**Background**

Home cooks want to dry sliced fruit, vegetables, herbs and meat in batches overnight. We need a countertop food dehydrator: a cabinet with a front door and pull-out trays, in which a fan moves warm air over the food. It lives in a cupboard and is carried to the worktop. We plan 30,000 a year.

**Goals**

- At least 0.5 m² of tray surface inside the rims, for slices up to 15 mm thick.
- Each tray carries 1 kg, sags no more than 3 mm, slides with under 10 N and comes right out without disturbing the others.
- Air temperature adjustable from 40 to 70 °C. Runs of up to 20 hours, unattended.
- The cook can judge the drying without opening the door.
- The door lets go at under 15 N.
- Controls work with wet fingers and wipe clean.
- Trays and spilt juice go to the sink. The space round the fan can be reached for cleaning with one screwdriver.

**Constraints**

- At most 380 mm wide, 500 mm deep and 350 mm high, without the cord.
- At most 10 kg, lifted by one person with two hands.
- It stands on a 600 mm deep worktop. The open door must not reach out over the worktop's front edge.
- Supply 230 V, 50 Hz, from earthed sockets for CEE 7/7 plugs, which can go in either way round. At most 750 W.
- Kitchen air from 10 to 35 °C.
- IEC 60335-1 and 60335-2-9. The 12 mm test finger must not reach fan or heater. Neither a stalled fan nor one welded switch contact may cause overheating.
- Surfaces that touch food comply with Regulation (EC) 1935/2004.

---

## What a full load asks for

Six kilograms of fruit hold about 4.8 kg of water. Drying them in 20 h takes 4.8 kg × 2,400 kJ/kg / 72,000 s = 160 W. At 60 °C in a 20 °C kitchen, 5 l/s of fresh air takes 5 × 1.2 g/l × 1 J/gK × 40 K = 240 W, and 0.61 m² of bare wall about 0.61 × 6 W/m²K × 40 K = 145 W. That is 545 W, so the heater is 600 W. At 70 °C air and walls alone take about 485 W, so a full wet load gets there only as it dries.

The other loads are 10 N on each tray and, at the 10 kg limit, 50 N in each carrying hand.

## Air, trays and door

| Choice | Option | Result |
|---|---|---|
| Air | Fan below, blowing up | Juice falls on fan and heater, or a catcher blocks the air; the last tray gets air that has crossed five wet ones |
| | **Fan behind, blowing level** | Each tray gets its own air; a drip tray can cover the floor |
| Trays | Four, as large as the size limits allow | 331 × 369 mm inside the rims, 0.49 m²: too little |
| | **Six of 300 × 330 mm** | 293 × 323 mm inside, 0.57 m², in a smaller cabinet |
| Door | Hinged below | 454 + 241 = 695 mm on a 600 mm worktop |
| | Lifted off | The cook must find a place for a warm glass door |
| | **Hinged at the left** | Folds back beside the cabinet |

Tray pitch is 36.5 mm. The tightest spot for food is the side edge of the top tray, 18 mm under the ledge above it, or about 15.7 mm with the tray pushed right across. With that ledge 3 mm lower, only 12.7 mm would be left.

The wiring bay lies over the chamber, at the height of the control strip, so both share one 45 mm band.

## Keeping the heater away from the food

The 175 mm fan blows through a grille of about 86 mm radius, about 9 mm before its blades. Air returns through slots along both side walls. The ring heater, 200 mm across, lies behind the fan and outside it, so returning air passes it on the way to the fan. In front of it the guard is blank.

Room air enters through 18 rear slots (2,514 mm²), passes the motor and joins the loop. Wet air leaves at the front through the liners (3,471 mm²) and the slanted slots of the sides (3,694 mm²). Foam strips keep it out of the wiring bay, which has its own small draught.

## Ledges against tipping

Each rim is 3.5 mm wire on pressed ledges whose tops slope 30°, which centres the tray. The ledge above catches its back end when it is drawn out and tilts; a seventh ledge does this for the top tray. A cross bar under the mesh, taking half the load, sags 5 × 5 N × 293³ / (384 × 193,000 × 7.4) = 1.1 mm. Sliding takes about 1.2 kg × 9.81 × 0.35 / cos 30° = 4.8 N.

The front frame has no sill, so the drip tray slides out and the floor wipes clean.

## A warm plastic door with steel and glass on it

The door frame is moulded and turns on two 6 mm pins. The lower one stands in the front left foot, where a nylon washer carries the weight; the upper one runs in a steel plate. The frame grows more than its steel trims: 337 mm × 7.5e-5 × 50 K / 2 = 0.6 mm at each end, so each trim leaves 0.7 mm there and is bonded elastically. Two magnets behind a 1 mm skin hold the door against a steel striker.

## Faults

Two relays and a 105 °C thermostat lie in one heater lead, and a 142 °C fuse in the other. One welded relay leaves the second to switch off, and each lead has a cut-out whichever way the plug goes in. The motor has ball bearings for long runs and its own thermal protector.

## Pieces and processes at 30,000 a year

Press tools and moulds pay at this volume. Among the steel sheet pieces, type 304 goes where food or juice lands, 430 elsewhere.

| Pieces | Material | Process | What it asks |
|---|---|---|---|
| Top, sides, base, ceiling | 430, 0.5–0.6 mm | Blank, press, pierce | Shallow panels, open corners |
| Liners, fan guard | 304, 0.5 mm | Blank, press, pierce | Sloped ledge flanks; burrs away from food |
| Front frame, rear panel, motor rail, heater stay, trims | 430, 0.5–1.2 mm | Progressive die | Corner reliefs, overbend |
| Hinge plate, striker | 430, 1.5 and 1.2 mm | Compound die | Flat outlines |
| Drip tray | 304, 0.5 mm | Shallow draw | Round corners, opening walls |
| Tray rims, bars | 304 wire | Bend or cut, weld | One bend radius |
| Fan | Aluminium 5052, 1 mm | Progressive die | Equal blades |
| Door frame, handles | PC-ABS | Injection moulding | Even walls, draft |
| Control housing | PC-ABS V0 | Injection moulding | Cored bosses |
| Hinge foot; other feet | PBT-GF30; ABS | Injection moulding | Weld line off the socket's loaded side |
| Fascia | PC film | Steel-rule die | Round corners |
| Touch springs | 304 wire | Coiling | – |
| Boards | FR4 | Etch, place, solder | Mains kept apart from 5 V |

Bought: motor, heater, cut-outs, probe, glass, tray mesh, magnets, cord, foam, tape, pins and fasteners.

The top is separate from the sides, so two screws open the wiring bay. This leaves a visible seam 9 mm below each top edge.

## Order of assembly

1. Spot weld base, guard, liners, ceiling, front frame and hinge plate in a jig; rivet on the striker.
2. Fit heater, stay, cut-outs, probe and power board, then the controls, cord and earth, foam strips and spring nuts.
3. Snap the handles into the sides; slide the sides onto the frame's tongues.
4. Build motor and fan onto the rear panel; screw it on.
5. Plug in the leads; fit the top; slide in drip tray and trays.
6. Hang the door, trapping its lower pin with the foot; fit the other feet.
7. Test earth, insulation and heating.

## Check against the brief

The motor's plug and the door's steel stops, both asked for below, are still missing from the model that follows. Both hold up its release, and so does the buyer's answer on the door's swing.

| Target | Verdict |
|---|---|
| 0.5 m² of trays | Met: 0.57 m² |
| 15 mm slices | Met: 12.7 + 3 = 15.7 mm at the tightest, at the top tray's sides. The top tray tips a little further than it would under a lower ledge |
| Sag under 3 mm with 1 kg | To be tested; estimate 1.7 mm with the mesh |
| Slides under 10 N | To be tested; about 5 N until half out, then more unless the hand carries the front |
| Each tray comes right out | Met, with the door open 120° or more |
| 40–70 °C, 20 h | To be tested |
| Drying seen from outside | To be tested for all six trays, which no lamp lights. The window fills the 241 − 2 × 27 = 187 mm between the trims, on tape 5 mm wide; at 138 mm it would hide the top and bottom trays. Its lower edge is 49 − 47 = 2 mm above the bottom tray's mesh, and its upper edge 236 − 230 = 6 mm above the top one's. That shows the top tray's slices only to an eye nearly level with them, so the test decides whether it is enough, and whether a lamp is needed too |
| Door under 15 N | To be tested; about 12 N |
| Wet fingers, wipes clean | Unbroken film over touch keys; sensing to be tested |
| Cleaning | Met for trays and drip tray, which slide out. The fan bay needs one screwdriver and ten screws, but the motor's leads must first be unplugged in the mains wiring bay: met for service staff, missed for the cook. The motor needs a touch-proof plug in the fan bay, with an earth contact, because only the screws that the cook undoes earth the rear panel. Still to be worked out are a place for it away from the heater's heat and the wash water, and leads long enough to unplug it behind the loosened panel, yet held clear of fan and heater |
| 380 × 500 × 350 mm | Met: 342 over the handles, 454 over the screw heads, 310 |
| 10 kg | Estimate 8.9 kg; to be weighed |
| Lifted with two hands | Handles on both sides; to be tested |
| Open door stays over the worktop | Met fully open: under 10 mm ahead of the closed front. Missed on the way there: at 90° it reaches about 180 mm over the edge. Question to the buyer: may it pass over the edge if it comes to rest clear of it? If not, the door must lift off, and the cook must find a place for it after all |
| 230 V, CEE 7/7, 750 W | Met: 630 W rated |
| 10–35 °C kitchen | To be tested at 35 °C; about 47 °C round the boards, against 55 °C allowed for. Not shown at 10 °C: 70 °C air and walls take 485 × 60 / 50 ≈ 580 W of the heater's 600 W, before any drying. The fresh air has to be measured; if it is over 5 l/s, the vents must shrink or the heater grow |
| Test finger | Widest opening 8 mm; to be tested |
| Stalled fan, welded contact | To be tested |
| IEC standards, food contact | To be tested |

The weak spots, of which I accept only the second:

- The door's open stop takes a light push only. At the door's edge 20 N becomes 20 × 333 / (2 × 10) ≈ 330 N on each stop block. A knock in passing could break the glass door loose, so both stops must be steel on steel: the upper block now bears 330 N / (5.7 × 1.3 mm²) = 45 MPa, PC-ABS yields at about 50 MPa, and there is no room for a taller block. The load of a knock has to be worked out and tested, on the pins and the hinge foot too.
- Fully open, the door needs about 265 mm free to the cabinet's left, and about 330 mm on the way there.
- Air is slow: an estimated 27 l/s through 302 × 243 mm is 0.37 m/s, roughly double between loaded trays. If a full load doesn't dry in 20 h on test, the fan must move more.
- The thermostat may run only 6 to 22 K below its trip point at full power, and the short probe reads a few kelvin low. Both need measuring on first samples. If the thermostat trips in normal use, it must move to a cooler spot and the stalled fan be tested again; the control must correct the probe's error.
- The walls have no insulation and the chamber's seams are not sealed. Surface temperatures and leaks have to be measured before release; walls too hot to touch need insulation, and leaking seams a sealant.

design.py (build123d, millimetres) builds the pieces and their assembly, and ends with product, the parts list, where each made piece names the folder of its shop programs. Its other words: bodies: what moves as one, the first standing still; joins: how the copies of a body hold; joints: a tree, each at 0 in the pose drawn; after: joints that move first; holds_by: the pair that keeps a setting, or hand, or load; stops: copies that meet at the end of a range; cables: drawn only; order: each copy with the way it comes from, and how far; show: about six seconds of the product at work; comes_out: pulls right out; carries: the load of its use; yearly: how many are made in a year; spec: the ratings, loads, sizes and flows of such a product. Part 1 of 2:

FILE: design.py
"""Countertop food dehydrator: six trays, rear fan, 600 W at 230 V."""
from math import copysign, cos, radians, sin, tan

from build123d import *


# Cabinet; y = 0 is the middle of the welded chassis
WIDTH, DEPTH, HEIGHT, FOOT_H = 340, 450, 310, 20
T, THIN, BEND_R = 0.6, 0.5, 0.6  # cabinet sheet, sheet inside the chamber, inside radius
FLANGE, LIP, NOTCH, SLIP = 14, 12, 1.6, 0.3  # wide flange, narrow lip, corner relief, room between two sheets
SIDE, END, CLIP_T = WIDTH / 2, 213.5, 0.5
FACE, REAR, BACK = -END - T, END + CLIP_T + T, END + CLIP_T + 2 * T  # front frame, the casing's rear flanges, and the rear panel over them
FRONT = BACK - DEPTH
CASE_H = HEIGHT - FOOT_H
CASE_Z = FOOT_H + CASE_H / 2
FLOOR, CEILING, LINTEL, LINER_X = FOOT_H + 2 * T, 264, 258, 151  # chamber
ROOM_H, ROOM_Z, ATTIC = CEILING - FLOOR, (CEILING + FLOOR) / 2, CEILING + THIN
BASE_W, BASE_LIP, BASE_LIP_W = 336, 6, 254  # its lips turn down between the feet, so the floor wipes out
CEILING_W, CEILING_LIP_W, CEILING_WALL, SEAL = 327, 294, 43, 8  # its back wall and two foam strips shut the wiring in
REAR_W, REAR_H, REAR_LIP_W = 336, ROOM_H - 1, 298  # it comes off by itself, to clean the fan bay

# Casing and front frame
LAP, LEAN, SIDE_TOP = 9, 10, HEIGHT - 3  # a press sinks panels one way only, so the top is a lid that laps over the sides' leaning edges
LEAN_Z = HEIGHT - LAP - T / tan(radians(LEAN))
CORNER_R, RELIEF = 1.4, 2.4
CASE_FLANGE, HOOK_W, SIDE_FRONT = 17, 7, THIN + SLIP - END  # flanges behind and below; a side's front flange lies behind the liner's
FRAME_W, FRAME_LOW, FRAME_HIGH, MOUTH_W, MOUTH_R = 338, FLOOR + 1.3, HEIGHT - 1, 304.4, 3
TONGUE_W, TONGUE_L, TONGUE_R = 20, 10, 4  # top and sides slide forward onto the frame's six tongues
TONGUE_XS, TONGUE_Z, TONGUE_X, TONGUE_ZS = (-70, 70), 305, 166.5, (110, 200)
PANEL_Y, PANEL_SLOPE = 7, 35
TOP_PANEL, SIDE_PANEL = (292, 378, 22, 1.5), (228, 228, 12, 1)  # sunk panels: size, corner radius, depth
VENT_Y, VENT_Z, VENT_PITCH, VENT_COUNT, VENT_ANGLE = -162, 159, 20, 10, 45
VENT_LONG, VENT_SHORT, VENT_W = 44, 16, 4

# Trays
TRAY_W, TRAY_D, TRAY_R, RIM_D = 300, 330, 20, 3.5
TRAY_COUNT, TRAY_PITCH, TRAY_LOW, TRAY_Y = 6, 36.5, 44, -42
TRAY_ZS = [TRAY_LOW + k * TRAY_PITCH for k in range(TRAY_COUNT)]
MESH_PITCH, MESH_WIRE, MESH_CRIMP, MESH_COUNT = 13, 0.9, 0.8, (22, 24)
MESH_OVER, BAR_L = 0.75, TRAY_W - 2 * RIM_D  # the cloth is welded on oversize, then trimmed this far past the rim's crown
GUARD_Y, GRILLE_R, GRILLE_MID, GRILLE_WEB, GRILLE_SLOT = TRAY_Y + TRAY_D / 2, 84, 50, 3, 7
LEDGE_FRONT, LEDGE_BACK, LEDGE_DEEP, LEDGE_CREST, LEDGE_R = -192, GUARD_Y - 3, 6, 4, 2
LEDGE_TOP, LEDGE_UNDER, LEDGE_END = 60, 30, 30  # flank angles off the wall
HOLD_DOWN = 32  # one more ledge, this far over the top tray, keeps it from tipping
DRIP_W, DRIP_D, DRIP_H, DRIP_RIM, DRIP_SKIRT = 298, 335, 6, 4, 5  # its rim is turned down

# Mouldings
WALL, DOOR_WALL, DRAFT, ROOT_R = 2, 2.5, 1, 0.6
HANDLE_Z, BEZEL, BEZEL_T = 211, (124, 52, 15), 2.2
POCKET, POCKET_DEEP, POCKET_SHALLOW = (104, 35, 8), 15, 5
HANDLE_HOLE = (*(size + 2 * WALL + 0.4 for size in POCKET[:2]), POCKET[2] + WALL)
WING_X, WING_Y, WING_W, WING_LONG, WING_T, CATCH = 56.6, 5, 8, 10.5, 1.2, 0.8  # snap wings
WING_SLOT = (2 * WING_X, WING_W + 2, 0.5)
FOOT_W, FRONT_FOOT_L, REAR_FOOT_L, TOE, TOE_DROP, FOOT_R, FOOT_LIFT, FOOT_TAPER = 18, 66, 40, (40, 23), 1.8, 4, 1, 2
FOOT_IN, FOOT_TOP, FOOT_WALL = 0.5, 3, 2.7
FOOT_X, FOOT_Y = SIDE - FOOT_IN - FOOT_W / 2, END - REAR_FOOT_L / 2
PAD_D, PAD_H, FOOT_SCREW_PITCH = 10, 2, 25

# Door
WINDOW, TRIM_H, TRIM_LEG, TRIM_T = (262, 187), 27, 17, 0.8
THRUST_WASHER, SEAT_D, SEAT_H = (6.4, 12, 1.6), 9.5, 0.5  # the door stands on a flat seat round its pin
TRIM_ROOM, STRIKER, STRIKER_T, STRIKER_X = 0.7, (15, 238, 2), 1.2, 160  # the warm frame grows between the trims' legs; the striker lies dark behind the door's edge
DOOR_W, DOOR_H, DOOR_LOW, DOOR_Y, NOSE_R = WIDTH - 2 * (TRIM_T + TRIM_ROOM), 241, FOOT_H + THRUST_WASHER[2] + SEAT_H, FACE - STRIKER_T, 5.5
DOOR_T, DOOR_Z = DOOR_Y - FRONT - TRIM_T, DOOR_LOW + DOOR_H / 2
PANE, PANE_T, PANE_ROOM, PANE_SUNK = (325, 198), 3, 1, 0.4  # it fills the door's front, and both trims lap over it
TAPE_W, TAPE_T, TRIM_BOND = 5, 0.8, (260, 19, 2)  # elastic bonds this thick let the frame grow more than glass and trims
PANE_SEAT, RAIL_CELLS, RIB = DOOR_T - PANE_SUNK - PANE_T - TAPE_T, 4, 1.2
GRIP_H, GRIP_IN, GRIP_DEEP, GRIP_SLOPE, GRIP_R = 62, 13, PANE_SEAT - DOOR_WALL, 75, 6
PIVOT_IN = 5.7  # behind the door frame's front
PIVOT, PIN_D, PIN_L, PIN_IN, PIN_PLAY, SOCKET, BOSS_D = (-163.2, FRONT + TRIM_T + PIVOT_IN), 6, 26, 18, 0.2, 7, 10.5
OPEN, SWING = 120, 218  # trays pass freely from the first angle; at the second the door meets its stops
STOP_FROM, STOP_TO, STOP_T, STOP_H, LUG = 6.6, 14, 5, 2.7, (6, 3.5, 3)  # a block on each edge of the door, and the hinge foot's lug
HINGE_T, HINGE_NOSE, HINGE_TAIL, HINGE_LONG, HINGE_SHOULDERS = 1.5, 5.5, (1.5, 13.5), 55, (-6.5, 17)  # upper hinge plate, from the pivot
HEEL = (4, 1.5)  # relief of the door's hinge edge
MAGNET_D, MAGNET_H, MAGNET_ROOM, MAGNET_SKIN = 10, 3, 0.15, 1  # from behind this skin two N35H magnets pull about 12 N
RIVET, RIVET_ZS = (3, STRIKER_T + T, 5.3, 1.8), (DOOR_Z - 85, DOOR_Z + 85)  # shank, grip, head

# Controls
STRIP_H, STRIP_Z, STRIP_R, STRIP_T = 43, 288, 2, FACE - FRONT - TRIM_T
FASCIA, FASCIA_T = (324, 37, 1), 0.5
KEYS = [(33 + 28 * k, -5) for k in range(4)]
DISPLAY_AT, DISPLAY_WINDOW, LINK_AT = (-62, 0), (53, 22), (5, 0)
BOARD_T, DISPLAY_BOARD, DISPLAY_BOARD_X, BOARD_SEAT = 1.6, (236, 34, 2), 18, 10.5
DISPLAY_SCREWS, STRIP_SCREWS = [(-95, 0), (22, -11), (75, 11), (131, -5)], [(-148, 8), (-115, -6), (148, 0)]
SCREW_BOSS, BOSS_PILOT = 6, 2.4  # for 3 mm thread-forming screws
BUZZER_AT, SOUND_SLOT, SOUND_YS = (11, -10.5), (4, 5), (-4, 4, 12)
KEY_SKIN, SPRING_D, SPRING_WIRE, SPRING_FREE = 1.7, 7.5, 0.6, 10
SPRING_L = STRIP_T - KEY_SKIN - BOARD_SEAT
POWER_BOARD, POWER_AT, SUPPORT_H, SUPPORT_HOLE = (100, 80, 2), (-75, 72), 8, 4
SUPPORTS = [(-45, -35), (45, -35), (-45, 35), (45, 25)]  # one stands in, so the board fits one way
# Place and pin pitch; each of the three 230 V plugs is of another series, and fits its own socket only
POWER_PLUGS = {"mains": (-28, 28, 7.92), "fan": (7.5, 28, 5), "heater": (30, 28, 10), "link": (8, -33, 2), "probe": (28, -33, 2)}

# Fan bay
FAN_R, FAN_T, FAN_Y, BLADES, BLADE_PITCH, BLADE_BEND_R = 87.5, 1, 153, 5, 25, 2
SPOKE, HUB_R, BLADE_ROOT = (-9, 4), 20, 24
BLADE = [(BLADE_ROOT, 0), (87, 0), (82.5, 22, 40), (70, 45, 10), (45, 45, 10), (BLADE_ROOT, 18, 6)]
SHAFT_D, SHAFT_TIP, SHAFT_THREAD, SHAFT_FLAT, FAN_PLAY = 6, 4, 9, 1.4, 0.05
RAIL_LONG, RAIL_W, RAIL_LEG, RAIL_T = 300, 48, 15, 1.2  # on this rail the motor nods at about twice its speed
MOTOR_SCREWS, MOTOR_LONG = [(-24, 0), (24, 0)], 44
MOTOR_Y, MOTOR_STACK_Z, MOTOR_TAB_X, MOTOR_TAB_Y = REAR - RAIL_T, 26, 10, 64
# The ring lies behind the fan and outside it, where the guard is blank
HEATER_R, HEATER_D, HEATER_Y, HEATER_LEG, HEATER_TAIL, HEATER_SCREW_X, HEATER_BUSH = 100, 8, 165, 15, 15, 30, 7
STAY_W, STAY_SLOT, STAY_SEAT = 15, HEATER_D + 0.6, ROOM_Z - HEATER_R - FLOOR - CLIP_T - 3  # the hot ring grows 2 down the slot
STAY_H = STAY_SEAT + 6
LIMIT_AT, FUSE_AT, PROBE_AT, EAR = (60, HEATER_Y), (-60, HEATER_Y), (0, 98), 9
LIMIT, FUSE, TAB_H = (16, 2, 12, 16), (10, 12, 10, 12), 10  # across, reach into the bay, and from the middle to an ear and a tab's end
EARTH_AT, LEADS_AT, CORD_AT, PLUG_AT = (-145, 150), (95, 190), (-140, 281), (-30, 262)
GROMMET_HOLE, BUSH_HOLE, BUSH_FLATS, CORD_D, PLUG_D = 18, 12.7, 11.5, 6.5, 37
# One clip holds the motor's leads against the rear panel, away from heater and fan; another keeps their slack above the ceiling
REAR_CLIP_AT, CEILING_CLIP_AT, CLIP_EYE, MOTOR_LEAD_D = (45, 232), (100, 145), 3.3, 1.8

# Screws
CLEAR, CLOSE, SMALL_CLEAR = 4.5, 3.9, 3.5
PILOT, COLLAR, COLLAR_R, THROAT = 2.6, 0.9, 0.7, 7  # bore, height and mouth of a plunged collar; from a spring nut's screw to the sheet's edge
CASE_SCREW, BOSS_SCREW, M4_SCREW = (3.5, 9.5, 7, 2.6, 1.3), (3, 8, 5.6, 2.4), (4, 8, 8, 3.1)  # thread, length, head, blunt point
WASHER_BORE, WASHER_D, WASHER_T, LOCK_T = 4.3, 9, 0.8, 0.5
M4_NUT = (4, 7, 3.2)  # thread, across flats, height
FOOT_SCREW_YS = [end * (FOOT_Y + way * FOOT_SCREW_PITCH / 2) for end in (-1, 1) for way in (-1, 1)]
FOOT_SCREWS = [(side * FOOT_X, y) for side in (-1, 1) for y in FOOT_SCREW_YS]
REAR_SCREW_X, REAR_SCREW_ZS = LINER_X + FLANGE - THROAT, [ROOM_Z + z for z in (-105, -28, 28, 105)]  # two flank each end of the motor rail
REAR_SCREWS = [(side * REAR_SCREW_X, z) for side in (-1, 1) for z in REAR_SCREW_ZS]
TOP_SCREWS = [(x, CEILING + CEILING_WALL - THROAT) for x in (-100, 100)]
STAY_SCREW = (FLANGE - THROAT, HEATER_Y)
HEATER_SCREWS = [(side * HEATER_SCREW_X, HEATER_Y) for side in (-1, 1)]
SENSOR_SCREWS = [(x, y + way * size[2]) for (x, y), size in ((LIMIT_AT, LIMIT), (FUSE_AT, FUSE)) for way in (-1, 1)] + [(PROBE_AT[0] + EAR, PROBE_AT[1])]
SUPPORT_SPOTS = [(POWER_AT[0] + x, POWER_AT[1] + y) for x, y in SUPPORTS]

UP, DOWN = (Align.CENTER, Align.CENTER, Align.MIN), (Align.CENTER, Align.CENTER, Align.MAX)


def polar(radius, angle, centre=(0, 0)):
    return centre[0] + radius * cos(radians(angle)), centre[1] + radius * sin(radians(angle))


def row(count, pitch):
    return [(k - (count - 1) / 2) * pitch for k in range(count)]


# Punched openings: holes are (centre, diameter), slots (centre, length, width, angle)
VENT_ZS = [VENT_Z + z for z in row(VENT_COUNT + 2, VENT_PITCH)]
VENTS = [((VENT_Y, z), VENT_LONG, VENT_W, VENT_ANGLE) for z in VENT_ZS[1:-1]]
VENTS += [(polar(way * (VENT_LONG - VENT_SHORT) / 2, VENT_ANGLE, (VENT_Y, z)), VENT_SHORT, VENT_W, VENT_ANGLE) for way, z in ((1, VENT_ZS[0]), (-1, VENT_ZS[-1]))]
# Slots for the frame's tongues, and holes for the screws, in the casing's flanges
TOP_SLOTS = [((x, TONGUE_Z - HEIGHT), TONGUE_W + 2, 2 * T, 0) for x in TONGUE_XS]
SIDE_SLOTS = [((z, TONGUE_X - SIDE), TONGUE_W + 2, 2 * T, 0) for z in TONGUE_ZS]
TOP_HOLES = [((x, z - HEIGHT), CLEAR) for x, z in TOP_SCREWS]
SIDE_REAR_HOLES = [((z, REAR_SCREW_X - SIDE), CLEAR) for z in REAR_SCREW_ZS]
SIDE_FOOT_HOLES = [((y, FOOT_X - SIDE), CLEAR) for y in FOOT_SCREW_YS]
RIM_RISE = (RIM_D / 2 - (LINER_X - (TRAY_W - RIM_D) / 2) * cos(radians(LEDGE_TOP))) / sin(radians(LEDGE_TOP))
LEDGE_ROOTS = [z - RIM_RISE - ROOM_Z for z in (*TRAY_ZS, TRAY_ZS[-1] + HOLD_DOWN)]
LINER_SLOTS = [((x - END, z), 30, 5, 90) for x in (7, 15) for z in row(6, 36)]  # exhaust
# Holes of a liner's flanges, which clear the collars, the rivets' tails and the rear screws
LINER_FOOT_HOLES = [((y, LINER_X - FOOT_X), 5.5) for y in FOOT_SCREW_YS]
LINER_END_HOLES = {-END: [((z - ROOM_Z, LINER_X - STRIKER_X), 7) for z in RIVET_ZS], END: [((z - ROOM_Z, LINER_X - REAR_SCREW_X), CLEAR) for z in REAR_SCREW_ZS]}
# The fan blows through a grille of its own size, and the air comes back through a column of slots at each side
GRILLE_PITCH, GRILLE_IN = GRILLE_SLOT + GRILLE_WEB, GRILLE_MID / 2 + GRILLE_WEB
GRILLE_ROWS = [(y, round((GRILLE_R ** 2 - y ** 2) ** 0.5) - GRILLE_IN) for y in row(15, GRILLE_PITCH)]
GUARD_SLOTS = [((0, y), GRILLE_MID, GRILLE_SLOT, 0) for y in row(17, GRILLE_PITCH)]
GUARD_SLOTS += [((side * (GRILLE_IN + long / 2), y), long, GRILLE_SLOT, 0) for side in (-1, 1) for y, long in GRILLE_ROWS]
GUARD_SLOTS += [((side * 130, y), 32, 8, 0) for side in (-1, 1) for y in row(19, 11)]
INTAKE_SLOTS = [((x, y), 32, 4.5, 90) for x in row(9, 10) for y in (-46, 46)]  # over and under the motor
# Room air comes in behind the power board, and the fan draws it down through the ceiling's far corner
COOLING_SLOTS = [((POWER_AT[0] + 10 + x, 16), 22, 4, 90) for x in row(15, 8)]
WALL_HOLES = [((x, z - CEILING), CLEAR) for x, z in TOP_SCREWS]
CEILING_SLOTS = [((130, HEATER_Y + y), 34, 4.5, 0) for y in row(7, 8)]
BASE_HOLES = [(p, PILOT) for p in FOOT_SCREWS] + [(STAY_SCREW, CLEAR)]
CEILING_HOLES = [(p, CLEAR) for p in (*HEATER_SCREWS, EARTH_AT, PROBE_AT)] + [(p, PILOT) for p in SENSOR_SCREWS] + [(p, SUPPORT_HOLE) for p in (*SUPPORT_SPOTS, CEILING_CLIP_AT)]
CEILING_HOLES += [((side * HEATER_LEG, HEATER_Y), HEATER_D + 2) for side in (-1, 1)] + [(LIMIT_AT, LIMIT[0] + 0.5), (FUSE_AT, FUSE[0] + 0.5), (LEADS_AT, GROMMET_HOLE)]
FRAME_HOLES = [((x, STRIP_Z + y), d) for (x, y), d in [*((p, SMALL_CLEAR) for p in STRIP_SCREWS), (LINK_AT, GROMMET_HOLE)]]
FRAME_HOLES += [((STRIKER_X, z), RIVET[0] + 0.2) for z in RIVET_ZS]
FRAME_SLOTS = [((PIVOT[0] + sum(HINGE_TAIL) / 2, ATTIC + HINGE_T / 2), HINGE_TAIL[1] - HINGE_TAIL[0] + 1, HINGE_T + 0.8, 0)]
REAR_HOLES = [((x, z - ROOM_Z), CLEAR) for x, z in REAR_SCREWS] + [(p, CLEAR) for p in MOTOR_SCREWS] + [((REAR_CLIP_AT[0], REAR_CLIP_AT[1] - ROOM_Z), SUPPORT_HOLE)]
STRIKER_HOLES = [((0, z - DOOR_Z), RIVET[0] + 0.2) for z in RIVET_ZS]


def swung(along):
    """Where a point of the stop block's face lies, from the pivot, when the door is right open."""
    return polar(PIVOT_IN, -90 - SWING, polar(along, -SWING))


# The hinge plate's shoulders seat on the frame, and the left one is the door's stop: corners and their radii
HINGE_SEAT = FACE - PIVOT[1]
HINGE_OUTLINE = [(-HINGE_NOSE, -HINGE_NOSE, 5), (HINGE_NOSE, -HINGE_NOSE, 5), (HINGE_NOSE, 3, 2), (HINGE_SHOULDERS[1], 10, 2), (HINGE_SHOULDERS[1], HINGE_SEAT, 1),
                 (HINGE_TAIL[1], HINGE_SEAT, 0.3), (HINGE_TAIL[1], HINGE_LONG, 3), (HINGE_TAIL[0], HINGE_LONG, 3), (HINGE_TAIL[0], HINGE_SEAT, 0.3),
                 (HINGE_SHOULDERS[0], HINGE_SEAT, 0.8), (*swung(STOP_TO - 1.3), 0.8), (*swung(STOP_FROM - 0.8), 0.8), (-HINGE_NOSE, 2, 2)]
RAIL_Y, RAIL_HOLLOW = (DOOR_H + PANE[1]) / 4 + PANE_ROOM / 2, (DOOR_H - PANE[1]) / 2 - PANE_ROOM - 2 * DOOR_WALL  # the door's two rails, behind the trims


def openings(holes=(), slots=()):
    with BuildSketch() as sketch:
        for d in {d for _, d in holes}:
            with Locations(*[at for at, size in holes if size == d]):
                Circle(d / 2)
        for size in {slot[1:] for slot in slots}:
            with Locations(*[slot[0] for slot in slots if slot[1:] == size]):
                SlotOverall(*size)
    return sketch.sketch


def channel(length, width, leg, t, radius=BEND_R):
    """Sheet lying on z = 0, with both edges along x folded up."""
    with BuildPart() as part:
        with BuildSketch(Plane.YZ) as section:
            Rectangle(width, leg, align=UP[1:])
            fillet(section.vertices().group_by(Axis.Y)[0], radius + t)
            with Locations((0, t)):
                RectangleRounded(width - 2 * t, 2 * leg, radius, align=UP[1:], mode=Mode.SUBTRACT)
        extrude(amount=length / 2, both=True)
    return part.part


def sunk_panel(length, width, radius, depth, inset):
    grow = inset * tan(radians(PANEL_SLOPE / 2))
    with BuildPart() as panel:
        with BuildSketch(Plane.XY.offset(-inset)):
            RectangleRounded(length + 2 * grow, width + 2 * grow, radius + grow)
        extrude(amount=-depth, taper=90 - PANEL_SLOPE)
    return panel.part


def pan_form(x0, x1, y0, y1, t, inset, collars=(), radius=BEND_R):
    """What lies under a panel with four flanges folded down and collars plunged up: under its face at inset 0, under its back at inset t."""
    with BuildPart() as form:
        with Locations(((x0 + x1) / 2, (y0 + y1) / 2, -inset)):
            Box(x1 - x0 - 2 * inset, y1 - y0 - 2 * inset, 4 * FLANGE, align=DOWN)
        fillet(form.edges().group_by(Axis.Z)[-1], radius + t - inset)
        if collars:
            with Locations(*[(x, y, -inset) for x, y in collars]):
                Cylinder(PILOT / 2 + t - inset, COLLAR, align=UP)
            fillet(form.edges().filter_by(GeomType.CIRCLE).group_by(Axis.Z)[-2], COLLAR_R - t + inset)
    return form.part

def pan(form, t, depth, cuts):
    """The sheet on a form, with its flanges trimmed to a depth, and a sketch cut right through."""
    with BuildPart() as part:
        add(form(0))
        add(form(t), mode=Mode.SUBTRACT)
        split(bisect_by=Plane.XY.offset(-depth))
        extrude(cuts, depth, both=True, mode=Mode.SUBTRACT)
    return part.part


def top_form(inset):
    return pan_form(-SIDE, SIDE, -END, REAR, T, inset, radius=CORNER_R) - Pos(0, PANEL_Y) * sunk_panel(*TOP_PANEL, inset)


def make_top():
    with BuildSketch() as cuts:
        with Locations(*[(x, y) for x in (-SIDE, SIDE) for y in (-END, REAR)]):
            Rectangle(2 * (RELIEF + T), 2 * RELIEF)
    with BuildPart() as top:
        add(pan(top_form, T, CASE_FLANGE, cuts.sketch))
        with Locations((0, -RELIEF, -LAP)):  # only the rear flange reaches further down
            Box(WIDTH, 2 * REAR, CASE_FLANGE, align=DOWN, mode=Mode.SUBTRACT)
        with BuildSketch(Plane.XZ.offset(END)):
            add(openings(slots=TOP_SLOTS))
        with BuildSketch(Plane.XZ.offset(-REAR)):
            add(openings(TOP_HOLES))
        extrude(amount=2 * T, both=True, mode=Mode.SUBTRACT)
    return top.part

def side_form(inset):
    with BuildPart() as form:
        add(pan_form(SIDE_FRONT, REAR, FOOT_H, HEIGHT + LAP, T, inset))
        with Locations((PANEL_Y, CASE_Z)):
            add(sunk_panel(*SIDE_PANEL, inset), mode=Mode.SUBTRACT)
        split(bisect_by=Plane(Location((0, LEAN_Z), (-LEAN, 0, 0))).offset(-inset), keep=Keep.BOTTOM)
    return form.part


def make_right_side():
    with BuildSketch() as cuts:
        add(openings(slots=VENTS))
        with Locations((PANEL_Y, HANDLE_Z)):
            RectangleRounded(*HANDLE_HOLE)
            with Locations((0, WING_Y)):
                RectangleRounded(*WING_SLOT)
        with Locations((SIDE_FRONT, FOOT_H), (REAR, FOOT_H)):
            Rectangle(2 * NOTCH, 2 * RELIEF)
        with Locations((SIDE_FRONT, LEAN_Z), (REAR, HEIGHT - CASE_FLANGE - SLIP)):
            Rectangle(2 * NOTCH, CASE_H, align=UP[1:])
        with Locations((0, SIDE_TOP)):
            Rectangle(DEPTH, CASE_H, align=UP[1:])
    with BuildPart() as side:
        add(pan(side_form, T, CASE_FLANGE, cuts.sketch))
        with Locations((SIDE_FRONT, 0, -HOOK_W), (SIDE_FRONT, CEILING - 1, -BEND_R - T)):  # the front flange is narrow, and ends under the ceiling
            Box(2 * NOTCH, HEIGHT, CASE_FLANGE, align=(Align.CENTER, Align.MIN, Align.MAX), mode=Mode.SUBTRACT)
        with BuildSketch(Plane.YZ.offset(SIDE_FRONT)):
            add(openings(slots=SIDE_SLOTS))
        with BuildSketch(Plane.YZ.offset(REAR)):
            add(openings(SIDE_REAR_HOLES))
        with BuildSketch(Plane.XZ.offset(-FOOT_H)):
            add(openings(SIDE_FOOT_HOLES))
        extrude(amount=2 * T, both=True, mode=Mode.SUBTRACT)
    return side.part


def make_left_side():
    return mirror(make_right_side(), Plane.YZ)


def make_front_frame():
    roots = [Location((x, TONGUE_Z + T / 2)) for x in TONGUE_XS] + [Location((side * (TONGUE_X + T / 2), z), -90 * side) for side in (-1, 1) for z in TONGUE_ZS]
    with BuildPart() as tongue:
        with BuildSketch(Plane.YZ):
            with BuildLine():
                FilletPolyline((-RELIEF, -T / 2), (-T / 2, -T / 2), (-T / 2, -TONGUE_L), radius=BEND_R + T / 2)
            trace(line_width=T)
        extrude(amount=TONGUE_W / 2, both=True)
        fillet(tongue.edges().group_by(Axis.Z)[0].filter_by(Axis.Y), TONGUE_R)
    with BuildPart() as frame:
        with BuildSketch():
            with Locations((0, FRAME_LOW)):
                Rectangle(FRAME_W, FRAME_HIGH - FRAME_LOW, align=UP[1:])
                RectangleRounded(MOUTH_W, 2 * (LINTEL - FRAME_LOW), MOUTH_R, mode=Mode.SUBTRACT)
            with Locations(*roots), Locations((0, -RELIEF)):
                Rectangle(TONGUE_W + 2 * NOTCH, LIP, align=UP[1:], mode=Mode.SUBTRACT)
            add(openings(FRAME_HOLES, FRAME_SLOTS), mode=Mode.SUBTRACT)
        extrude(amount=-T)
        with Locations(*roots):
            add(tongue.part)
    return frame.part


def base_form(inset):
    return pan_form(-SIDE, SIDE, -END, END, T, inset, FOOT_SCREWS)


def make_base():
    with BuildSketch() as cuts:
        Rectangle(WIDTH, 2 * END)
        Rectangle(BASE_W, 2 * (END - NOTCH), mode=Mode.SUBTRACT)
        Rectangle(BASE_LIP_W, 2 * END, mode=Mode.SUBTRACT)
        add(openings(BASE_HOLES))
    return pan(base_form, T, BASE_LIP, cuts.sketch)


def ceiling_form(inset):
    return pan_form(-CEILING_W / 2, CEILING_W / 2, -END, END, THIN, inset, SENSOR_SCREWS)


def make_ceiling():
    with BuildSketch() as cuts:
        add(openings(CEILING_HOLES, CEILING_SLOTS))
        for y, wide in ((-END, CEILING_W - CEILING_LIP_W), (END, 2 * NOTCH)):
            with Locations((-CEILING_W / 2, y), (CEILING_W / 2, y)):
                Rectangle(wide, 2 * NOTCH)
    with BuildPart() as ceiling:
        add(pan(ceiling_form, THIN, CEILING_WALL, cuts.sketch).mirror(Plane.XY))
        with Locations((0, -NOTCH, LIP)):  # only the back wall stands high
            Box(WIDTH, 2 * END, CEILING_WALL, align=UP, mode=Mode.SUBTRACT)
        with BuildSketch(Plane.XZ.offset(-END)):
            with Locations((CORD_AT[0], CORD_AT[1] - CEILING)):  # double D, for a strain relief bush
                Circle(BUSH_HOLE / 2)
                Rectangle(BUSH_HOLE, BUSH_FLATS, mode=Mode.INTERSECT)
            add(openings(WALL_HOLES, COOLING_SLOTS))
        extrude(amount=2 * T, both=True, mode=Mode.SUBTRACT)
    return ceiling.part


def liner_form(inset):
    above, below, end = (inset * tan(radians(a / 2)) for a in (LEDGE_TOP, LEDGE_UNDER, LEDGE_END))
    top_run, under_run, end_run = (LEDGE_DEEP / tan(radians(a)) for a in (LEDGE_TOP, LEDGE_UNDER, LEDGE_END))
    long, wide = LEDGE_BACK - LEDGE_FRONT - 2 * end, top_run + LEDGE_CREST + under_run - above - below
    with BuildPart() as ledge:
        with Locations(Location((LEDGE_FRONT + end, -above, -inset), (90, 0, 0))):
            Wedge(long, LEDGE_DEEP, wide, end_run, top_run, long - end_run, wide - under_run, align=(Align.MIN, Align.MIN, Align.MIN))
        fillet(ledge.edges().group_by(Axis.Z)[1], LEDGE_R + 1 - inset)
        fillet(ledge.edges().group_by(Axis.Z)[-1], LEDGE_R + THIN - inset)
    with BuildPart() as form:
        add(pan_form(-END, END, -ROOM_H / 2, ROOM_H / 2, THIN, inset))
        with Locations(*[(0, z) for z in LEDGE_ROOTS]):
            add(ledge.part)
        wall = form.faces().filter_by(Plane.XY).filter_by_position(Axis.Z, -1, 0.1)[0]
        fillet([edge for wire in wall.inner_wires() for edge in wire.edges()], LEDGE_R + inset)
    return form.part


def make_left_liner():
    with BuildSketch() as cuts:
        add(openings(slots=LINER_SLOTS))
        with GridLocations(2 * END, ROOM_H, 2, 2):
            Rectangle(2 * NOTCH, 2 * NOTCH)
    with BuildPart() as liner:
        add(pan(liner_form, THIN, FLANGE, cuts.sketch))
        with BuildSketch(Plane.XZ.offset(ROOM_H / 2)):
            add(openings(LINER_FOOT_HOLES))
        for y, holes in LINER_END_HOLES.items():
            with BuildSketch(Plane.YZ.offset(y)):
                add(openings(holes))
        extrude(amount=2 * T, both=True, mode=Mode.SUBTRACT)
    return liner.part


def make_right_liner():
    return mirror(make_left_liner(), Plane.YZ)


def guard_form(inset):
    return pan_form(-LINER_X, LINER_X, -ROOM_H / 2, ROOM_H / 2, THIN, inset)


def make_guard():
    with BuildSketch() as cuts:
        add(openings(slots=GUARD_SLOTS))
        with GridLocations(2 * LINER_X, ROOM_H, 2, 2):
            Rectangle(2 * NOTCH, 2 * NOTCH)
    return pan(guard_form, THIN, LIP, cuts.sketch)


def make_hinge_plate():
    with BuildPart() as hinge:
        with BuildSketch() as outline:
            Polygon(*[p[:2] for p in HINGE_OUTLINE], align=None)
            for x, y, radius in HINGE_OUTLINE:
                fillet(outline.vertices().sort_by_distance((x, y))[0], radius)
            Circle((PIN_D + PIN_PLAY) / 2, mode=Mode.SUBTRACT)
        extrude(amount=HINGE_T)
    return hinge.part


def make_rear_panel():
    with BuildPart() as panel:
        add(channel(REAR_W, REAR_H, LIP, T))
        with BuildSketch():
            add(openings(REAR_HOLES, INTAKE_SLOTS))
            with GridLocations(REAR_W, REAR_H, 2, 2):
                Rectangle(REAR_W - REAR_LIP_W, 2 * NOTCH)
        extrude(amount=LIP, mode=Mode.SUBTRACT)
    return panel.part


def make_motor_rail():
    with BuildPart() as rail:
        add(channel(RAIL_LONG, RAIL_W, RAIL_LEG, RAIL_T, RAIL_T))
        extrude(openings([(p, CLEAR) for p in MOTOR_SCREWS]), RAIL_T, mode=Mode.SUBTRACT)
    return rail.part


def make_heater_stay():
    with BuildPart() as stay:
        with Locations((0, FLANGE)):
            add(channel(STAY_W, 2 * FLANGE + THIN, STAY_H, THIN))
        split(bisect_by=Plane.XZ.offset(-FLANGE))
        with BuildSketch(Plane.XZ):
            with Locations((0, STAY_H)):
                SlotCenterToCenter(2 * (STAY_H - STAY_SEAT), STAY_SLOT, rotation=90)
        extrude(amount=T, both=True, mode=Mode.SUBTRACT)
        extrude(openings([((0, STAY_SCREW[0]), CLEAR)]), THIN, mode=Mode.SUBTRACT)
    return stay.part


def fan_gap():
    """From the root of one blade along the hub and the next spoke, to beyond the rim."""
    turn, out = 360 / BLADES, FAN_R + 4
    spoke = [polar(r, turn, polar(SPOKE[0], turn + 90)) for r in (HUB_R, out)]
    return [(BLADE_ROOT, SPOKE[1] - 1), (HUB_R, SPOKE[1] - 1), *spoke, polar(out + 2, 45), polar(out + 2, 22), (out, SPOKE[1] - 1), (BLADE[1][0], SPOKE[1] - 1)]


def make_fan():
    fold = Axis((0, SPOKE[1], FAN_T + BLADE_BEND_R), (1, 0, 0))
    with BuildPart() as blade:
        with BuildSketch(Plane((0, SPOKE[1], 0))) as outline:
            Polygon(*[p[:2] for p in BLADE], align=None)
            for x, y, radius in BLADE[2:]:
                fillet(outline.vertices().sort_by_distance((x, y))[0], radius)
        extrude(amount=FAN_T)
    with BuildPart() as arm:
        with Locations((BLADE_ROOT, SPOKE[1])):
            Box(BLADE[1][0] - BLADE_ROOT, 2, FAN_T, align=(Align.MIN, Align.MAX, Align.MIN))
        revolve(arm.faces().sort_by(Axis.Y)[-1], fold, BLADE_PITCH)
        add(blade.part.rotate(fold, BLADE_PITCH))
    with BuildPart() as fan:
        with BuildSketch():
            Circle(FAN_R)
            with PolarLocations(0, BLADES):
                Polygon(*fan_gap()[::-1], align=None, mode=Mode.SUBTRACT)
            Circle(SHAFT_TIP / 2 + FAN_PLAY, mode=Mode.SUBTRACT)
            with Locations((0, SHAFT_FLAT + FAN_PLAY)):  # the flat of the D hole carries the torque
                Rectangle(SHAFT_D, 2, align=UP[1:])
        extrude(amount=FAN_T)
        with PolarLocations(0, BLADES):
            add(arm.part)
    return mirror(fan.part, Plane.YZ)  # running anticlockwise, seen from its nut, it blows toward the door


def drip_form(inset):
    """What lies under the drip tray's upper face at inset 0, and under its lower face at inset THIN."""
    grow = inset * tan(radians(30))
    with BuildPart() as form:
        with BuildSketch(Plane.XY.offset(DRIP_H - inset)):
            RectangleRounded(DRIP_W - 2 * inset, DRIP_D - 2 * inset, TRAY_R + DRIP_RIM - inset)
        extrude(amount=-30)
        with BuildSketch(Plane.XY.offset(DRIP_H - inset)):
            RectangleRounded(DRIP_W - 2 * (DRIP_RIM - grow), DRIP_D - 2 * (DRIP_RIM - grow), TRAY_R + grow)
        extrude(amount=THIN - DRIP_H, taper=30, mode=Mode.SUBTRACT)
        fillet(form.faces().filter_by(Plane.XY).sort_by(Axis.Z)[1].edges(), 3 + inset)
        fillet(form.faces().sort_by(Axis.Z)[-1].inner_wires()[0].edges(), 3 - inset)
        fillet(form.faces().sort_by(Axis.Z)[-1].outer_wire().edges(), 2 - inset)
    return form.part


def make_drip_tray():
    with BuildPart() as tray:
        add(drip_form(0))
        add(drip_form(THIN), mode=Mode.SUBTRACT)
        with BuildSketch(Plane.XY.offset(DRIP_H - DRIP_SKIRT)):
            Rectangle(WIDTH, DEPTH)
            RectangleRounded(DRIP_W - 4 * THIN, DRIP_D - 4 * THIN, TRAY_R + DRIP_RIM, mode=Mode.SUBTRACT)
        extrude(amount=-30, mode=Mode.SUBTRACT)
    return tray.part


def make_tray_rim():
    with BuildSketch() as path:  # butt welded in the middle of the back
        RectangleRounded(TRAY_W - RIM_D, TRAY_D - RIM_D, TRAY_R)
    with BuildPart() as rim:
        with BuildSketch(Plane(path.wire() @ 0, z_dir=path.wire() % 0)):
            Circle(RIM_D / 2)
        sweep(path=path.wire())
    return rim.part


def make_tray_bar():
    with BuildPart() as bar:  # under the middle of the cloth
        Cylinder(RIM_D / 2, BAR_L, rotation=(0, 90, 0))
    return bar.part


def make_tray_mesh():
    reach = (TRAY_W - RIM_D) / 2
    crimps = [(x, MESH_CRIMP * (-1) ** k) for k, x in enumerate(row(3 * MESH_COUNT[0] + 2, MESH_PITCH / 3))]
    line = [(-reach - 1, 0), (1 - reach, 0), *crimps, (reach - 1, 0), (reach + 1, 0)]
    with BuildPart() as weft:  # crimped wire of square section
        with BuildSketch(Plane.XZ):
            Polygon(*[(x, z - MESH_WIRE / 2) for x, z in line], *[(x, z + MESH_WIRE / 2) for x, z in line[::-1]], align=None)
        extrude(amount=0.4 * MESH_WIRE, both=True)
    wefts = [Pos(0, y) * Rot(0, 0, 180 * k) * weft.part for k, y in enumerate(row(MESH_COUNT[1], MESH_PITCH))]
    with BuildPart() as mesh:
        with GridLocations(MESH_PITCH, 0, MESH_COUNT[0], 1):
            Box(0.8 * MESH_WIRE, TRAY_D, MESH_WIRE)
        add(wefts)
        with BuildSketch():
            RectangleRounded(TRAY_W - RIM_D + 2 * MESH_OVER, TRAY_D - RIM_D + 2 * MESH_OVER, TRAY_R + MESH_OVER)
        extrude(amount=RIM_D, both=True, mode=Mode.INTERSECT)
    return mesh.part


def nosed_block(height, depth, inset=0, edge_r=0):
    """Door or control strip, from its open back at z = 0 to its front, with both upright front edges round."""
    with BuildPart() as block:
        with BuildSketch():
            Rectangle(DOOR_W - 2 * inset, height - 2 * inset)
        extrude(amount=depth - inset, taper=DRAFT)
        fillet(block.edges().group_by(Axis.Z)[-1].filter_by(Axis.Y), NOSE_R - inset)
        if edge_r:
            fillet([edge for edge in block.edges() if abs(edge.center().Y) > height / 3 and edge.center().Z > 1], edge_r)
    return block.part


def pin_hole(thickness, edge, depth, d):
    """Blind hole for an ISO 2338 pin, in the edge at y = edge of a moulding so thick."""
    with BuildPart() as hole:
        with BuildSketch(Plane.XZ.offset(copysign(depth, edge) - edge)):
            with Locations((PIVOT[0], thickness - PIVOT_IN)):
                Circle(d / 2)
        extrude(amount=copysign(80, -edge))
    return hole.part


def door_pin_holes():
    return [pin_hole(DOOR_T, way * DOOR_H / 2, PIN_IN, PIN_D + PIN_PLAY) for way in (1, -1)]


def grip_mouth():
    with BuildSketch(Plane.YZ.offset(DOOR_W / 2)) as mouth:
        Trapezoid(GRIP_H, GRIP_DEEP, GRIP_SLOPE, align=UP[1:])
        fillet(mouth.vertices().group_by(Axis.Y)[-1], GRIP_R)
    return mouth.sketch

def make_door_frame():
    """A smooth dish toward the food, between two rails that are hollow from the front."""
    wall, boss = DOOR_W / 2 - DOOR_WALL, PIVOT[0] + PIN_D / 2
    cell = (wall - boss - DOOR_WALL + RIB) / RAIL_CELLS
    with BuildPart() as dish:
        with BuildSketch():
            RectangleRounded(2 * wall, PANE[1] + 2 * PANE_ROOM, 3)
        extrude(amount=GRIP_DEEP, taper=DRAFT)
        fillet(dish.edges().group_by(Axis.Z)[-1], 1.5)
        with BuildPart(mode=Mode.SUBTRACT):  # the wall round the finger recess
            for rib, taper, mode in ((RIB, -DRAFT, Mode.ADD), (0, DRAFT, Mode.SUBTRACT)):
                with BuildSketch(Plane((DOOR_W / 2, 0, 0))):
                    RectangleRounded(2 * (GRIP_IN + rib), GRIP_H + 1 + 2 * rib, 4 + rib)
                extrude(amount=PANE_SEAT, taper=taper, mode=mode)
    with BuildPart() as door:
        add(nosed_block(DOOR_H, DOOR_T))
        add(dish.part, mode=Mode.SUBTRACT)
        extrude(grip_mouth(), -GRIP_IN / 2, mode=Mode.SUBTRACT)
        with BuildSketch(Plane.XY.offset(DOOR_T)):
            RectangleRounded(PANE[0] + 2 * PANE_ROOM, PANE[1] + 2 * PANE_ROOM, PANE_ROOM)
        extrude(amount=PANE_SEAT - DOOR_T, taper=DRAFT, mode=Mode.SUBTRACT)
        with BuildSketch(Plane.XY.offset(GRIP_DEEP)):
            RectangleRounded(*WINDOW, 0.5)
        extrude(amount=DOOR_WALL, taper=-3, mode=Mode.SUBTRACT)
        with BuildSketch(Plane(((wall + boss + DOOR_WALL) / 2, 0, DOOR_T))):  # the rails' cells
            with GridLocations(cell, 2 * RAIL_Y, RAIL_CELLS, 2):
                RectangleRounded(cell - RIB, RAIL_HOLLOW, 1)
        extrude(amount=DOOR_WALL - DOOR_T, taper=DRAFT, mode=Mode.SUBTRACT)
        with BuildSketch(Plane(((boss - wall) / 2, 0, 0))):  # behind each pin a rail is hollow from the back
            with GridLocations(0, 2 * RAIL_Y, 1, 2):
                RectangleRounded(boss + wall, RAIL_HOLLOW, 1)
        extrude(amount=DOOR_T - PIVOT_IN - PIN_D / 2 - DOOR_WALL, taper=DRAFT, mode=Mode.SUBTRACT)
        with BuildSketch(Plane.XY.offset(DOOR_T)):  # beds for the trims' adhesive
            with GridLocations(0, DOOR_H - 2 * DOOR_WALL - TRIM_BOND[1], 1, 2):
                RectangleRounded(*TRIM_BOND)
        extrude(amount=-TAPE_T, mode=Mode.SUBTRACT)
        with Locations((STRIKER_X, RAIL_Y, MAGNET_SKIN), (STRIKER_X, -RAIL_Y, MAGNET_SKIN)):  # a magnet pulls itself into its seat
            Cylinder(MAGNET_D / 2 + MAGNET_ROOM, MAGNET_H, align=UP, mode=Mode.SUBTRACT)
        with Locations((-DOOR_W / 2, 0)):
            Box(2 * HEEL[0], DOOR_H, 2 * HEEL[1], mode=Mode.SUBTRACT)
        for way in (1, -1):  # seat and stop block on each edge
            with Locations((PIVOT[0], way * DOOR_H / 2, DOOR_T - PIVOT_IN)):
                Cylinder(SEAT_D / 2, 2 * SEAT_H, rotation=(90, 0, 0))
                with Locations(((STOP_FROM + STOP_TO) / 2, way * (STOP_H - SEAT_H) / 2, PIVOT_IN)):
                    Box(STOP_TO - STOP_FROM, STOP_H + SEAT_H, STOP_T, align=DOWN)
        add(door_pin_holes(), mode=Mode.SUBTRACT)
    return door.part


def make_pane():
    with BuildPart() as pane:
        Box(*PANE, PANE_T, align=UP)
    return pane.part


def make_pane_tape():
    with BuildPart() as tape:
        Box(WINDOW[0] + 2 * TAPE_W, WINDOW[1] + 2 * TAPE_W, TAPE_T, align=UP)
        Box(*WINDOW, TAPE_T, align=UP, mode=Mode.SUBTRACT)
    return tape.part


def make_door_trim():
    return channel(TRIM_H, WIDTH, TRIM_LEG, TRIM_T, NOSE_R)


def strip_socket():
    return pin_hole(STRIP_T, -STRIP_H / 2, SOCKET, PIN_D + 1)  # it only covers the pin, which runs in the hinge plate


def sound_slots():
    with BuildSketch(Plane.YZ.offset(-DOOR_W / 2)) as slots:  # in the left end, away from the steam over the door
        with Locations(*[(y, 0) for y in SOUND_YS]):
            Trapezoid(*SOUND_SLOT, 85, align=UP[1:])
    return slots.sketch


def make_control_housing():
    outside, inner = nosed_block(STRIP_H, STRIP_T, edge_r=STRIP_R), STRIP_T - WALL
    with BuildPart() as housing:
        add(outside)
        add(nosed_block(STRIP_H, STRIP_T, WALL, ROOT_R), mode=Mode.SUBTRACT)
        with BuildSketch(Plane.XZ.offset(STRIP_H / 2)):
            with Locations((PIVOT[0], STRIP_T - PIVOT_IN)):  # boss round the upper pin
                Circle(BOSS_D / 2)
                Rectangle(BOSS_D, BOSS_D, align=UP[1:])
                Rectangle(BOSS_D, BOSS_D, align=(Align.MAX, Align.CENTER))
        extrude(amount=-SOCKET - WALL)
        add(outside, mode=Mode.INTERSECT)
        add(strip_socket(), mode=Mode.SUBTRACT)
        extrude(sound_slots(), 2 * WALL, mode=Mode.SUBTRACT)
        for spots, seat in ((STRIP_SCREWS, 0), (DISPLAY_SCREWS, BOARD_SEAT)):
            with Locations(*[(x, y, seat) for x, y in spots]):
                Cone(SCREW_BOSS / 2, SCREW_BOSS / 2 + 0.2, inner - seat, align=UP)
                Cone(BOSS_PILOT / 2, BOSS_PILOT / 2 - (inner - seat) / 100, inner - seat, align=UP, mode=Mode.SUBTRACT)
        with Locations(*[(x, y, STRIP_T - KEY_SKIN) for x, y in KEYS]):  # seats of the touch springs
            Cone(SPRING_D / 2 + 1.4, SPRING_D / 2 + 1.5, 3, align=DOWN)
            Cone(SPRING_D / 2 + 0.4, SPRING_D / 2 + 0.3, 3, align=DOWN, mode=Mode.SUBTRACT)
        with BuildSketch(Plane.XY.offset(STRIP_T)):
            RectangleRounded(FASCIA[0] + 0.8, FASCIA[1] + 0.6, FASCIA[2])
        extrude(amount=-FASCIA_T, mode=Mode.SUBTRACT)
        with BuildSketch(Plane.XY.offset(STRIP_T)):
            with Locations(DISPLAY_AT):
                RectangleRounded(*DISPLAY_WINDOW, 1)
        extrude(amount=-WALL, taper=-3, mode=Mode.SUBTRACT)
    return housing.part


def plate(length, width, radius, t, holes=()):
    with BuildPart() as part:
        with BuildSketch():
            RectangleRounded(length, width, radius)
            if holes:
                add(openings(holes), mode=Mode.SUBTRACT)
        extrude(amount=t)
    return part.part


def make_striker():
    return plate(*STRIKER, STRIKER_T, STRIKER_HOLES)


def make_fascia():
    return plate(*FASCIA, FASCIA_T)  # smoked film: the display shows only when it is lit


def make_display_board():
    return plate(*DISPLAY_BOARD, BOARD_T, [((x - DISPLAY_BOARD_X, y), SMALL_CLEAR) for x, y in DISPLAY_SCREWS])


def make_power_board():
    return plate(*POWER_BOARD, BOARD_T, [(p, SUPPORT_HOLE) for p in SUPPORTS])


def pocket(wall):
    """The handle's scoop, deepest at the top where the fingers lift."""
    half = POCKET[1] / 2 + WALL + 1
    deep, shallow = BEZEL_T - POCKET_DEEP - wall, BEZEL_T - POCKET_SHALLOW - wall
    with BuildPart() as scoop:
        with BuildSketch(Plane.XY.offset(0 if wall else BEZEL_T)):
            RectangleRounded(POCKET[0] + 2 * wall, POCKET[1] + 2 * wall, POCKET[2] + wall)
        extrude(amount=-2 * POCKET_DEEP, taper=DRAFT)
        with BuildSketch(Plane.YZ):
            with BuildLine():
                arc = TangentArc((half, deep), (-half, shallow), tangent=(-1, 0))
                Polyline(arc @ 1, (-half, BEZEL_T), (half, BEZEL_T), arc @ 0)
            make_face()
        extrude(amount=BEZEL[0], both=True, mode=Mode.INTERSECT)
        fillet(scoop.faces().filter_by(GeomType.CYLINDER).sort_by(SortBy.AREA)[-1].edges(), 1 + wall / 2)
    return scoop.part


def make_handle():
    root, tip, seat = (POCKET[0] + WALL) / 2, WING_X + CATCH, -T - 0.2
    with BuildPart() as handle:
        with BuildSketch():
            RectangleRounded(*BEZEL)
        extrude(amount=BEZEL_T, taper=3)
        fillet(handle.edges().group_by(Axis.Z)[-1], 1.5)
        add(pocket(WALL))
        with BuildSketch(Plane.XZ.offset(-WING_Y)):
            Polygon((root, -WING_LONG), (WING_X - CATCH, -WING_LONG), (tip, seat), (tip - WING_T, seat),
                    (WING_X - CATCH - 1, WING_T - WING_LONG), (root, WING_T - WING_LONG), align=None)
            mirror(about=Plane.YZ)
        extrude(amount=WING_W / 2, both=True)
        add(pocket(0), mode=Mode.SUBTRACT)
        fillet(handle.faces().sort_by(Axis.Z)[-1].inner_wires()[0].edges(), 1)
    return handle.part


def foot_plan(toe, inset=0):
    """A left foot seen from above, about its pad; a front foot has a toe under the door."""
    front = FRONT + FOOT_IN + FOOT_Y if toe else -REAR_FOOT_L / 2
    with BuildSketch() as plan:
        with Locations((inset - FOOT_W / 2, front + inset)):
            for width, length in [(FOOT_W, FRONT_FOOT_L), TOE] if toe else [(FOOT_W, REAR_FOOT_L)]:
                Rectangle(width - 2 * inset, length - 2 * inset, align=Align.MIN)
        fillet(plan.vertices(), FOOT_R - inset)
    return plan.sketch


def toe_step():
    """What a toe lies lower than its foot."""
    with BuildPart() as step:
        with BuildSketch(Plane.YZ.offset(-SIDE)):
            with Locations((FOOT_Y - END, 0)):
                Polygon((0, 0), (-SIDE, 0), (-SIDE, -TOE_DROP), (-TOE_DROP, -TOE_DROP), align=None)
        extrude(amount=WIDTH)
    return step.part


def foot(toe):
    with BuildPart() as wells:
        extrude(Pos(0, 0, -FOOT_TOP) * foot_plan(toe, FOOT_WALL), -FOOT_H, taper=-DRAFT)
        fillet(wells.edges().group_by(Axis.Z)[-1], ROOT_R)
        add(Pos(0, 1, -FOOT_TOP) * toe_step(), mode=Mode.SUBTRACT)
        with BuildSketch():
            Rectangle(FOOT_W, PAD_D + 3)
        extrude(amount=PAD_H - FOOT_H, taper=DRAFT, mode=Mode.SUBTRACT)
    with BuildPart() as part:
        extrude(foot_plan(toe), FOOT_LIFT - FOOT_H, taper=FOOT_TAPER)
        fillet(part.edges().group_by(Axis.Z)[0], 1)
        add([wells.part, toe_step()], mode=Mode.SUBTRACT)
        with BuildSketch():  # the post over the rubber pad is cored from above
            RectangleRounded(FOOT_W - 2 * FOOT_WALL, PAD_D - 1, 1.5)
        extrude(amount=PAD_H + WALL - FOOT_H, taper=DRAFT, mode=Mode.SUBTRACT)
        with GridLocations(0, FOOT_SCREW_PITCH, 1, 2):
            Cylinder(CLOSE / 2, FOOT_TOP, align=DOWN, mode=Mode.SUBTRACT)
    return part.part


def make_rear_foot():
    return foot(toe=False)


def make_front_foot():
    return mirror(foot(toe=True), Plane.YZ)


def make_hinge_foot():
    with BuildPart() as part:
        add(foot(toe=True))
        with Locations(Location((PIVOT[0] + FOOT_X, PIVOT[1] + FOOT_Y, -TOE_DROP), (0, 0, -SWING))):  # the lower pin's socket and stop lug
            Cone(BOSS_D / 2, BOSS_D / 2 + 0.3, SOCKET + WALL - TOE_DROP, align=DOWN)
            Cylinder(BOSS_D / 2, TOE_DROP, align=UP)
            with Locations((STOP_FROM - 0.5, -PIVOT_IN)):
                Box(*LUG, align=(Align.MIN, Align.MAX, Align.MIN))
            with Locations((0, 0, TOE_DROP)):
                Cylinder((PIN_D + PIN_PLAY) / 2, SOCKET, align=DOWN, mode=Mode.SUBTRACT)
    return part.part


def turned(*profile):
    """A round part from its (radius, z) outline."""
    with BuildPart() as part:
        with BuildSketch(Plane.XZ):
            Polygon(*profile, align=None)
        revolve(axis=Axis.Z)
    return part.part


def ring(bore, outside, height):
    return turned((bore / 2, 0), (outside / 2, 0), (outside / 2, height), (bore / 2, height))


def make_touch_spring():
    return ring(SPRING_D - 2 * SPRING_WIRE, SPRING_D, SPRING_L)


def make_screw(d, length, head_d, head_h, point=0):
    with BuildPart() as screw:
        Cylinder(head_d / 2, head_h, align=UP)
        fillet(screw.edges().sort_by(Axis.Z)[-1], head_h / 2)
        with Locations((0, 0, head_h)), PolarLocations(0, 2, angular_range=180):
            Box(d, d / 4, head_h, mode=Mode.SUBTRACT)
        Cylinder(d / 2, length - point, align=DOWN)
        if point:
            with Locations((0, 0, -length)):
                Cone(d / 3, d / 2, point, align=UP)
    return screw.part


def make_nut(d, flats, height, insert=0):
    with BuildPart() as nut:
        with BuildSketch():
            RegularPolygon(flats / 2, 6, major_radius=False)
        extrude(amount=height)
        if insert:
            Cylinder(flats / 2 - 0.2, height + insert, align=UP)
        Cylinder(d / 2, height + insert, align=UP, mode=Mode.SUBTRACT)
    return nut.part


def make_spring_nut():
    """U nut on a sheet whose outer face is z = 0; its fold lies toward +x."""
    with BuildPart() as nut:
        with Locations((THROAT + CLIP_T - 6, 0, -THIN / 2)):
            Box(12, 9, THIN + 2 * CLIP_T)
            with Locations((-CLIP_T, 0)):
                Box(12, 9, THIN, mode=Mode.SUBTRACT)
        with Locations((0, 0, -THIN)):
            Cone(2.3, 3, 2, align=DOWN)
            Cylinder(CASE_SCREW[0] / 2, 2, align=DOWN, mode=Mode.SUBTRACT)
        Cylinder(CLEAR / 2, CLIP_T, align=UP, mode=Mode.SUBTRACT)
    return nut.part


def make_pin():
    with BuildPart() as pin:
        Cylinder(PIN_D / 2, PIN_L, align=UP)
        chamfer(pin.edges().filter_by(GeomType.CIRCLE), 0.6)
    return pin.part


def make_rivet():
    d, grip, head_d, head_h = RIVET
    with BuildPart() as rivet:
        with BuildSketch(Plane.XZ):
            with BuildLine():
                dome = TangentArc((0, head_h), (head_d / 2, 0), tangent=(1, 0))
                Polyline(dome @ 1, (d / 2, 0), (d / 2, -grip / 2), (0, -grip / 2), dome @ 0)
            make_face()
        revolve(axis=Axis.Z)
        mirror(about=Plane.XY.offset(-grip / 2))
    return rivet.part


def make_seal():
    """Foam strip on the ceiling's right lip, as the side and its sunk panel squeeze it."""
    wall, ends = SIDE - T, [PANEL_Y + way * SIDE_PANEL[0] / 2 for way in (-1, 1)]
    sunk = wall - SIDE_PANEL[3]
    with BuildPart() as seal:
        with BuildSketch():
            Polygon((CEILING_W / 2, END), (CEILING_W / 2, -END), (sunk, -END), (wall, LIP - END), (wall, ends[0] - T), (sunk, ends[0] + T),
                    (sunk, ends[1] - T), (wall, ends[1] + T), (wall, END - T), align=None)
        extrude(amount=SEAL)
    return seal.part


def make_motor():
    """C-frame motor, coil uppermost, standing on two M4 pillars."""
    with BuildPart() as motor:
        with Locations((0, 0, MOTOR_STACK_Z)):
            Box(56, 14, 28)
            Cylinder(11, 2 * (MOTOR_LONG - MOTOR_STACK_Z))
            with Locations((0, 14)):
                Box(61, 74, 20)
            with Locations((0, 42)):
                Box(34, 32, 32)
            with Locations((-MOTOR_TAB_X, MOTOR_TAB_Y - 3), (MOTOR_TAB_X, MOTOR_TAB_Y - 3)):
                Box(4.8, 6, 0.8)  # 4.8 x 0.8 push-on tabs
        with Locations(*MOTOR_SCREWS):
            Cylinder(4.5, 16, align=UP)
            Cylinder(2, 10, align=UP, mode=Mode.SUBTRACT)
        with Locations((0, 0, 10)):
            Cylinder(SHAFT_D / 2 + 0.03, MOTOR_LONG, align=UP, mode=Mode.SUBTRACT)
    return motor.part


def make_motor_shaft():
    with BuildPart() as shaft:
        Cylinder(SHAFT_D / 2, MOTOR_Y - FAN_Y - WASHER_T - 10.1, align=DOWN)
        Cylinder(SHAFT_TIP / 2, SHAFT_THREAD, align=UP)
        with Locations((0, SHAFT_FLAT + 1)):
            Box(SHAFT_D, 2, SHAFT_THREAD, align=UP, mode=Mode.SUBTRACT)
    return shaft.part
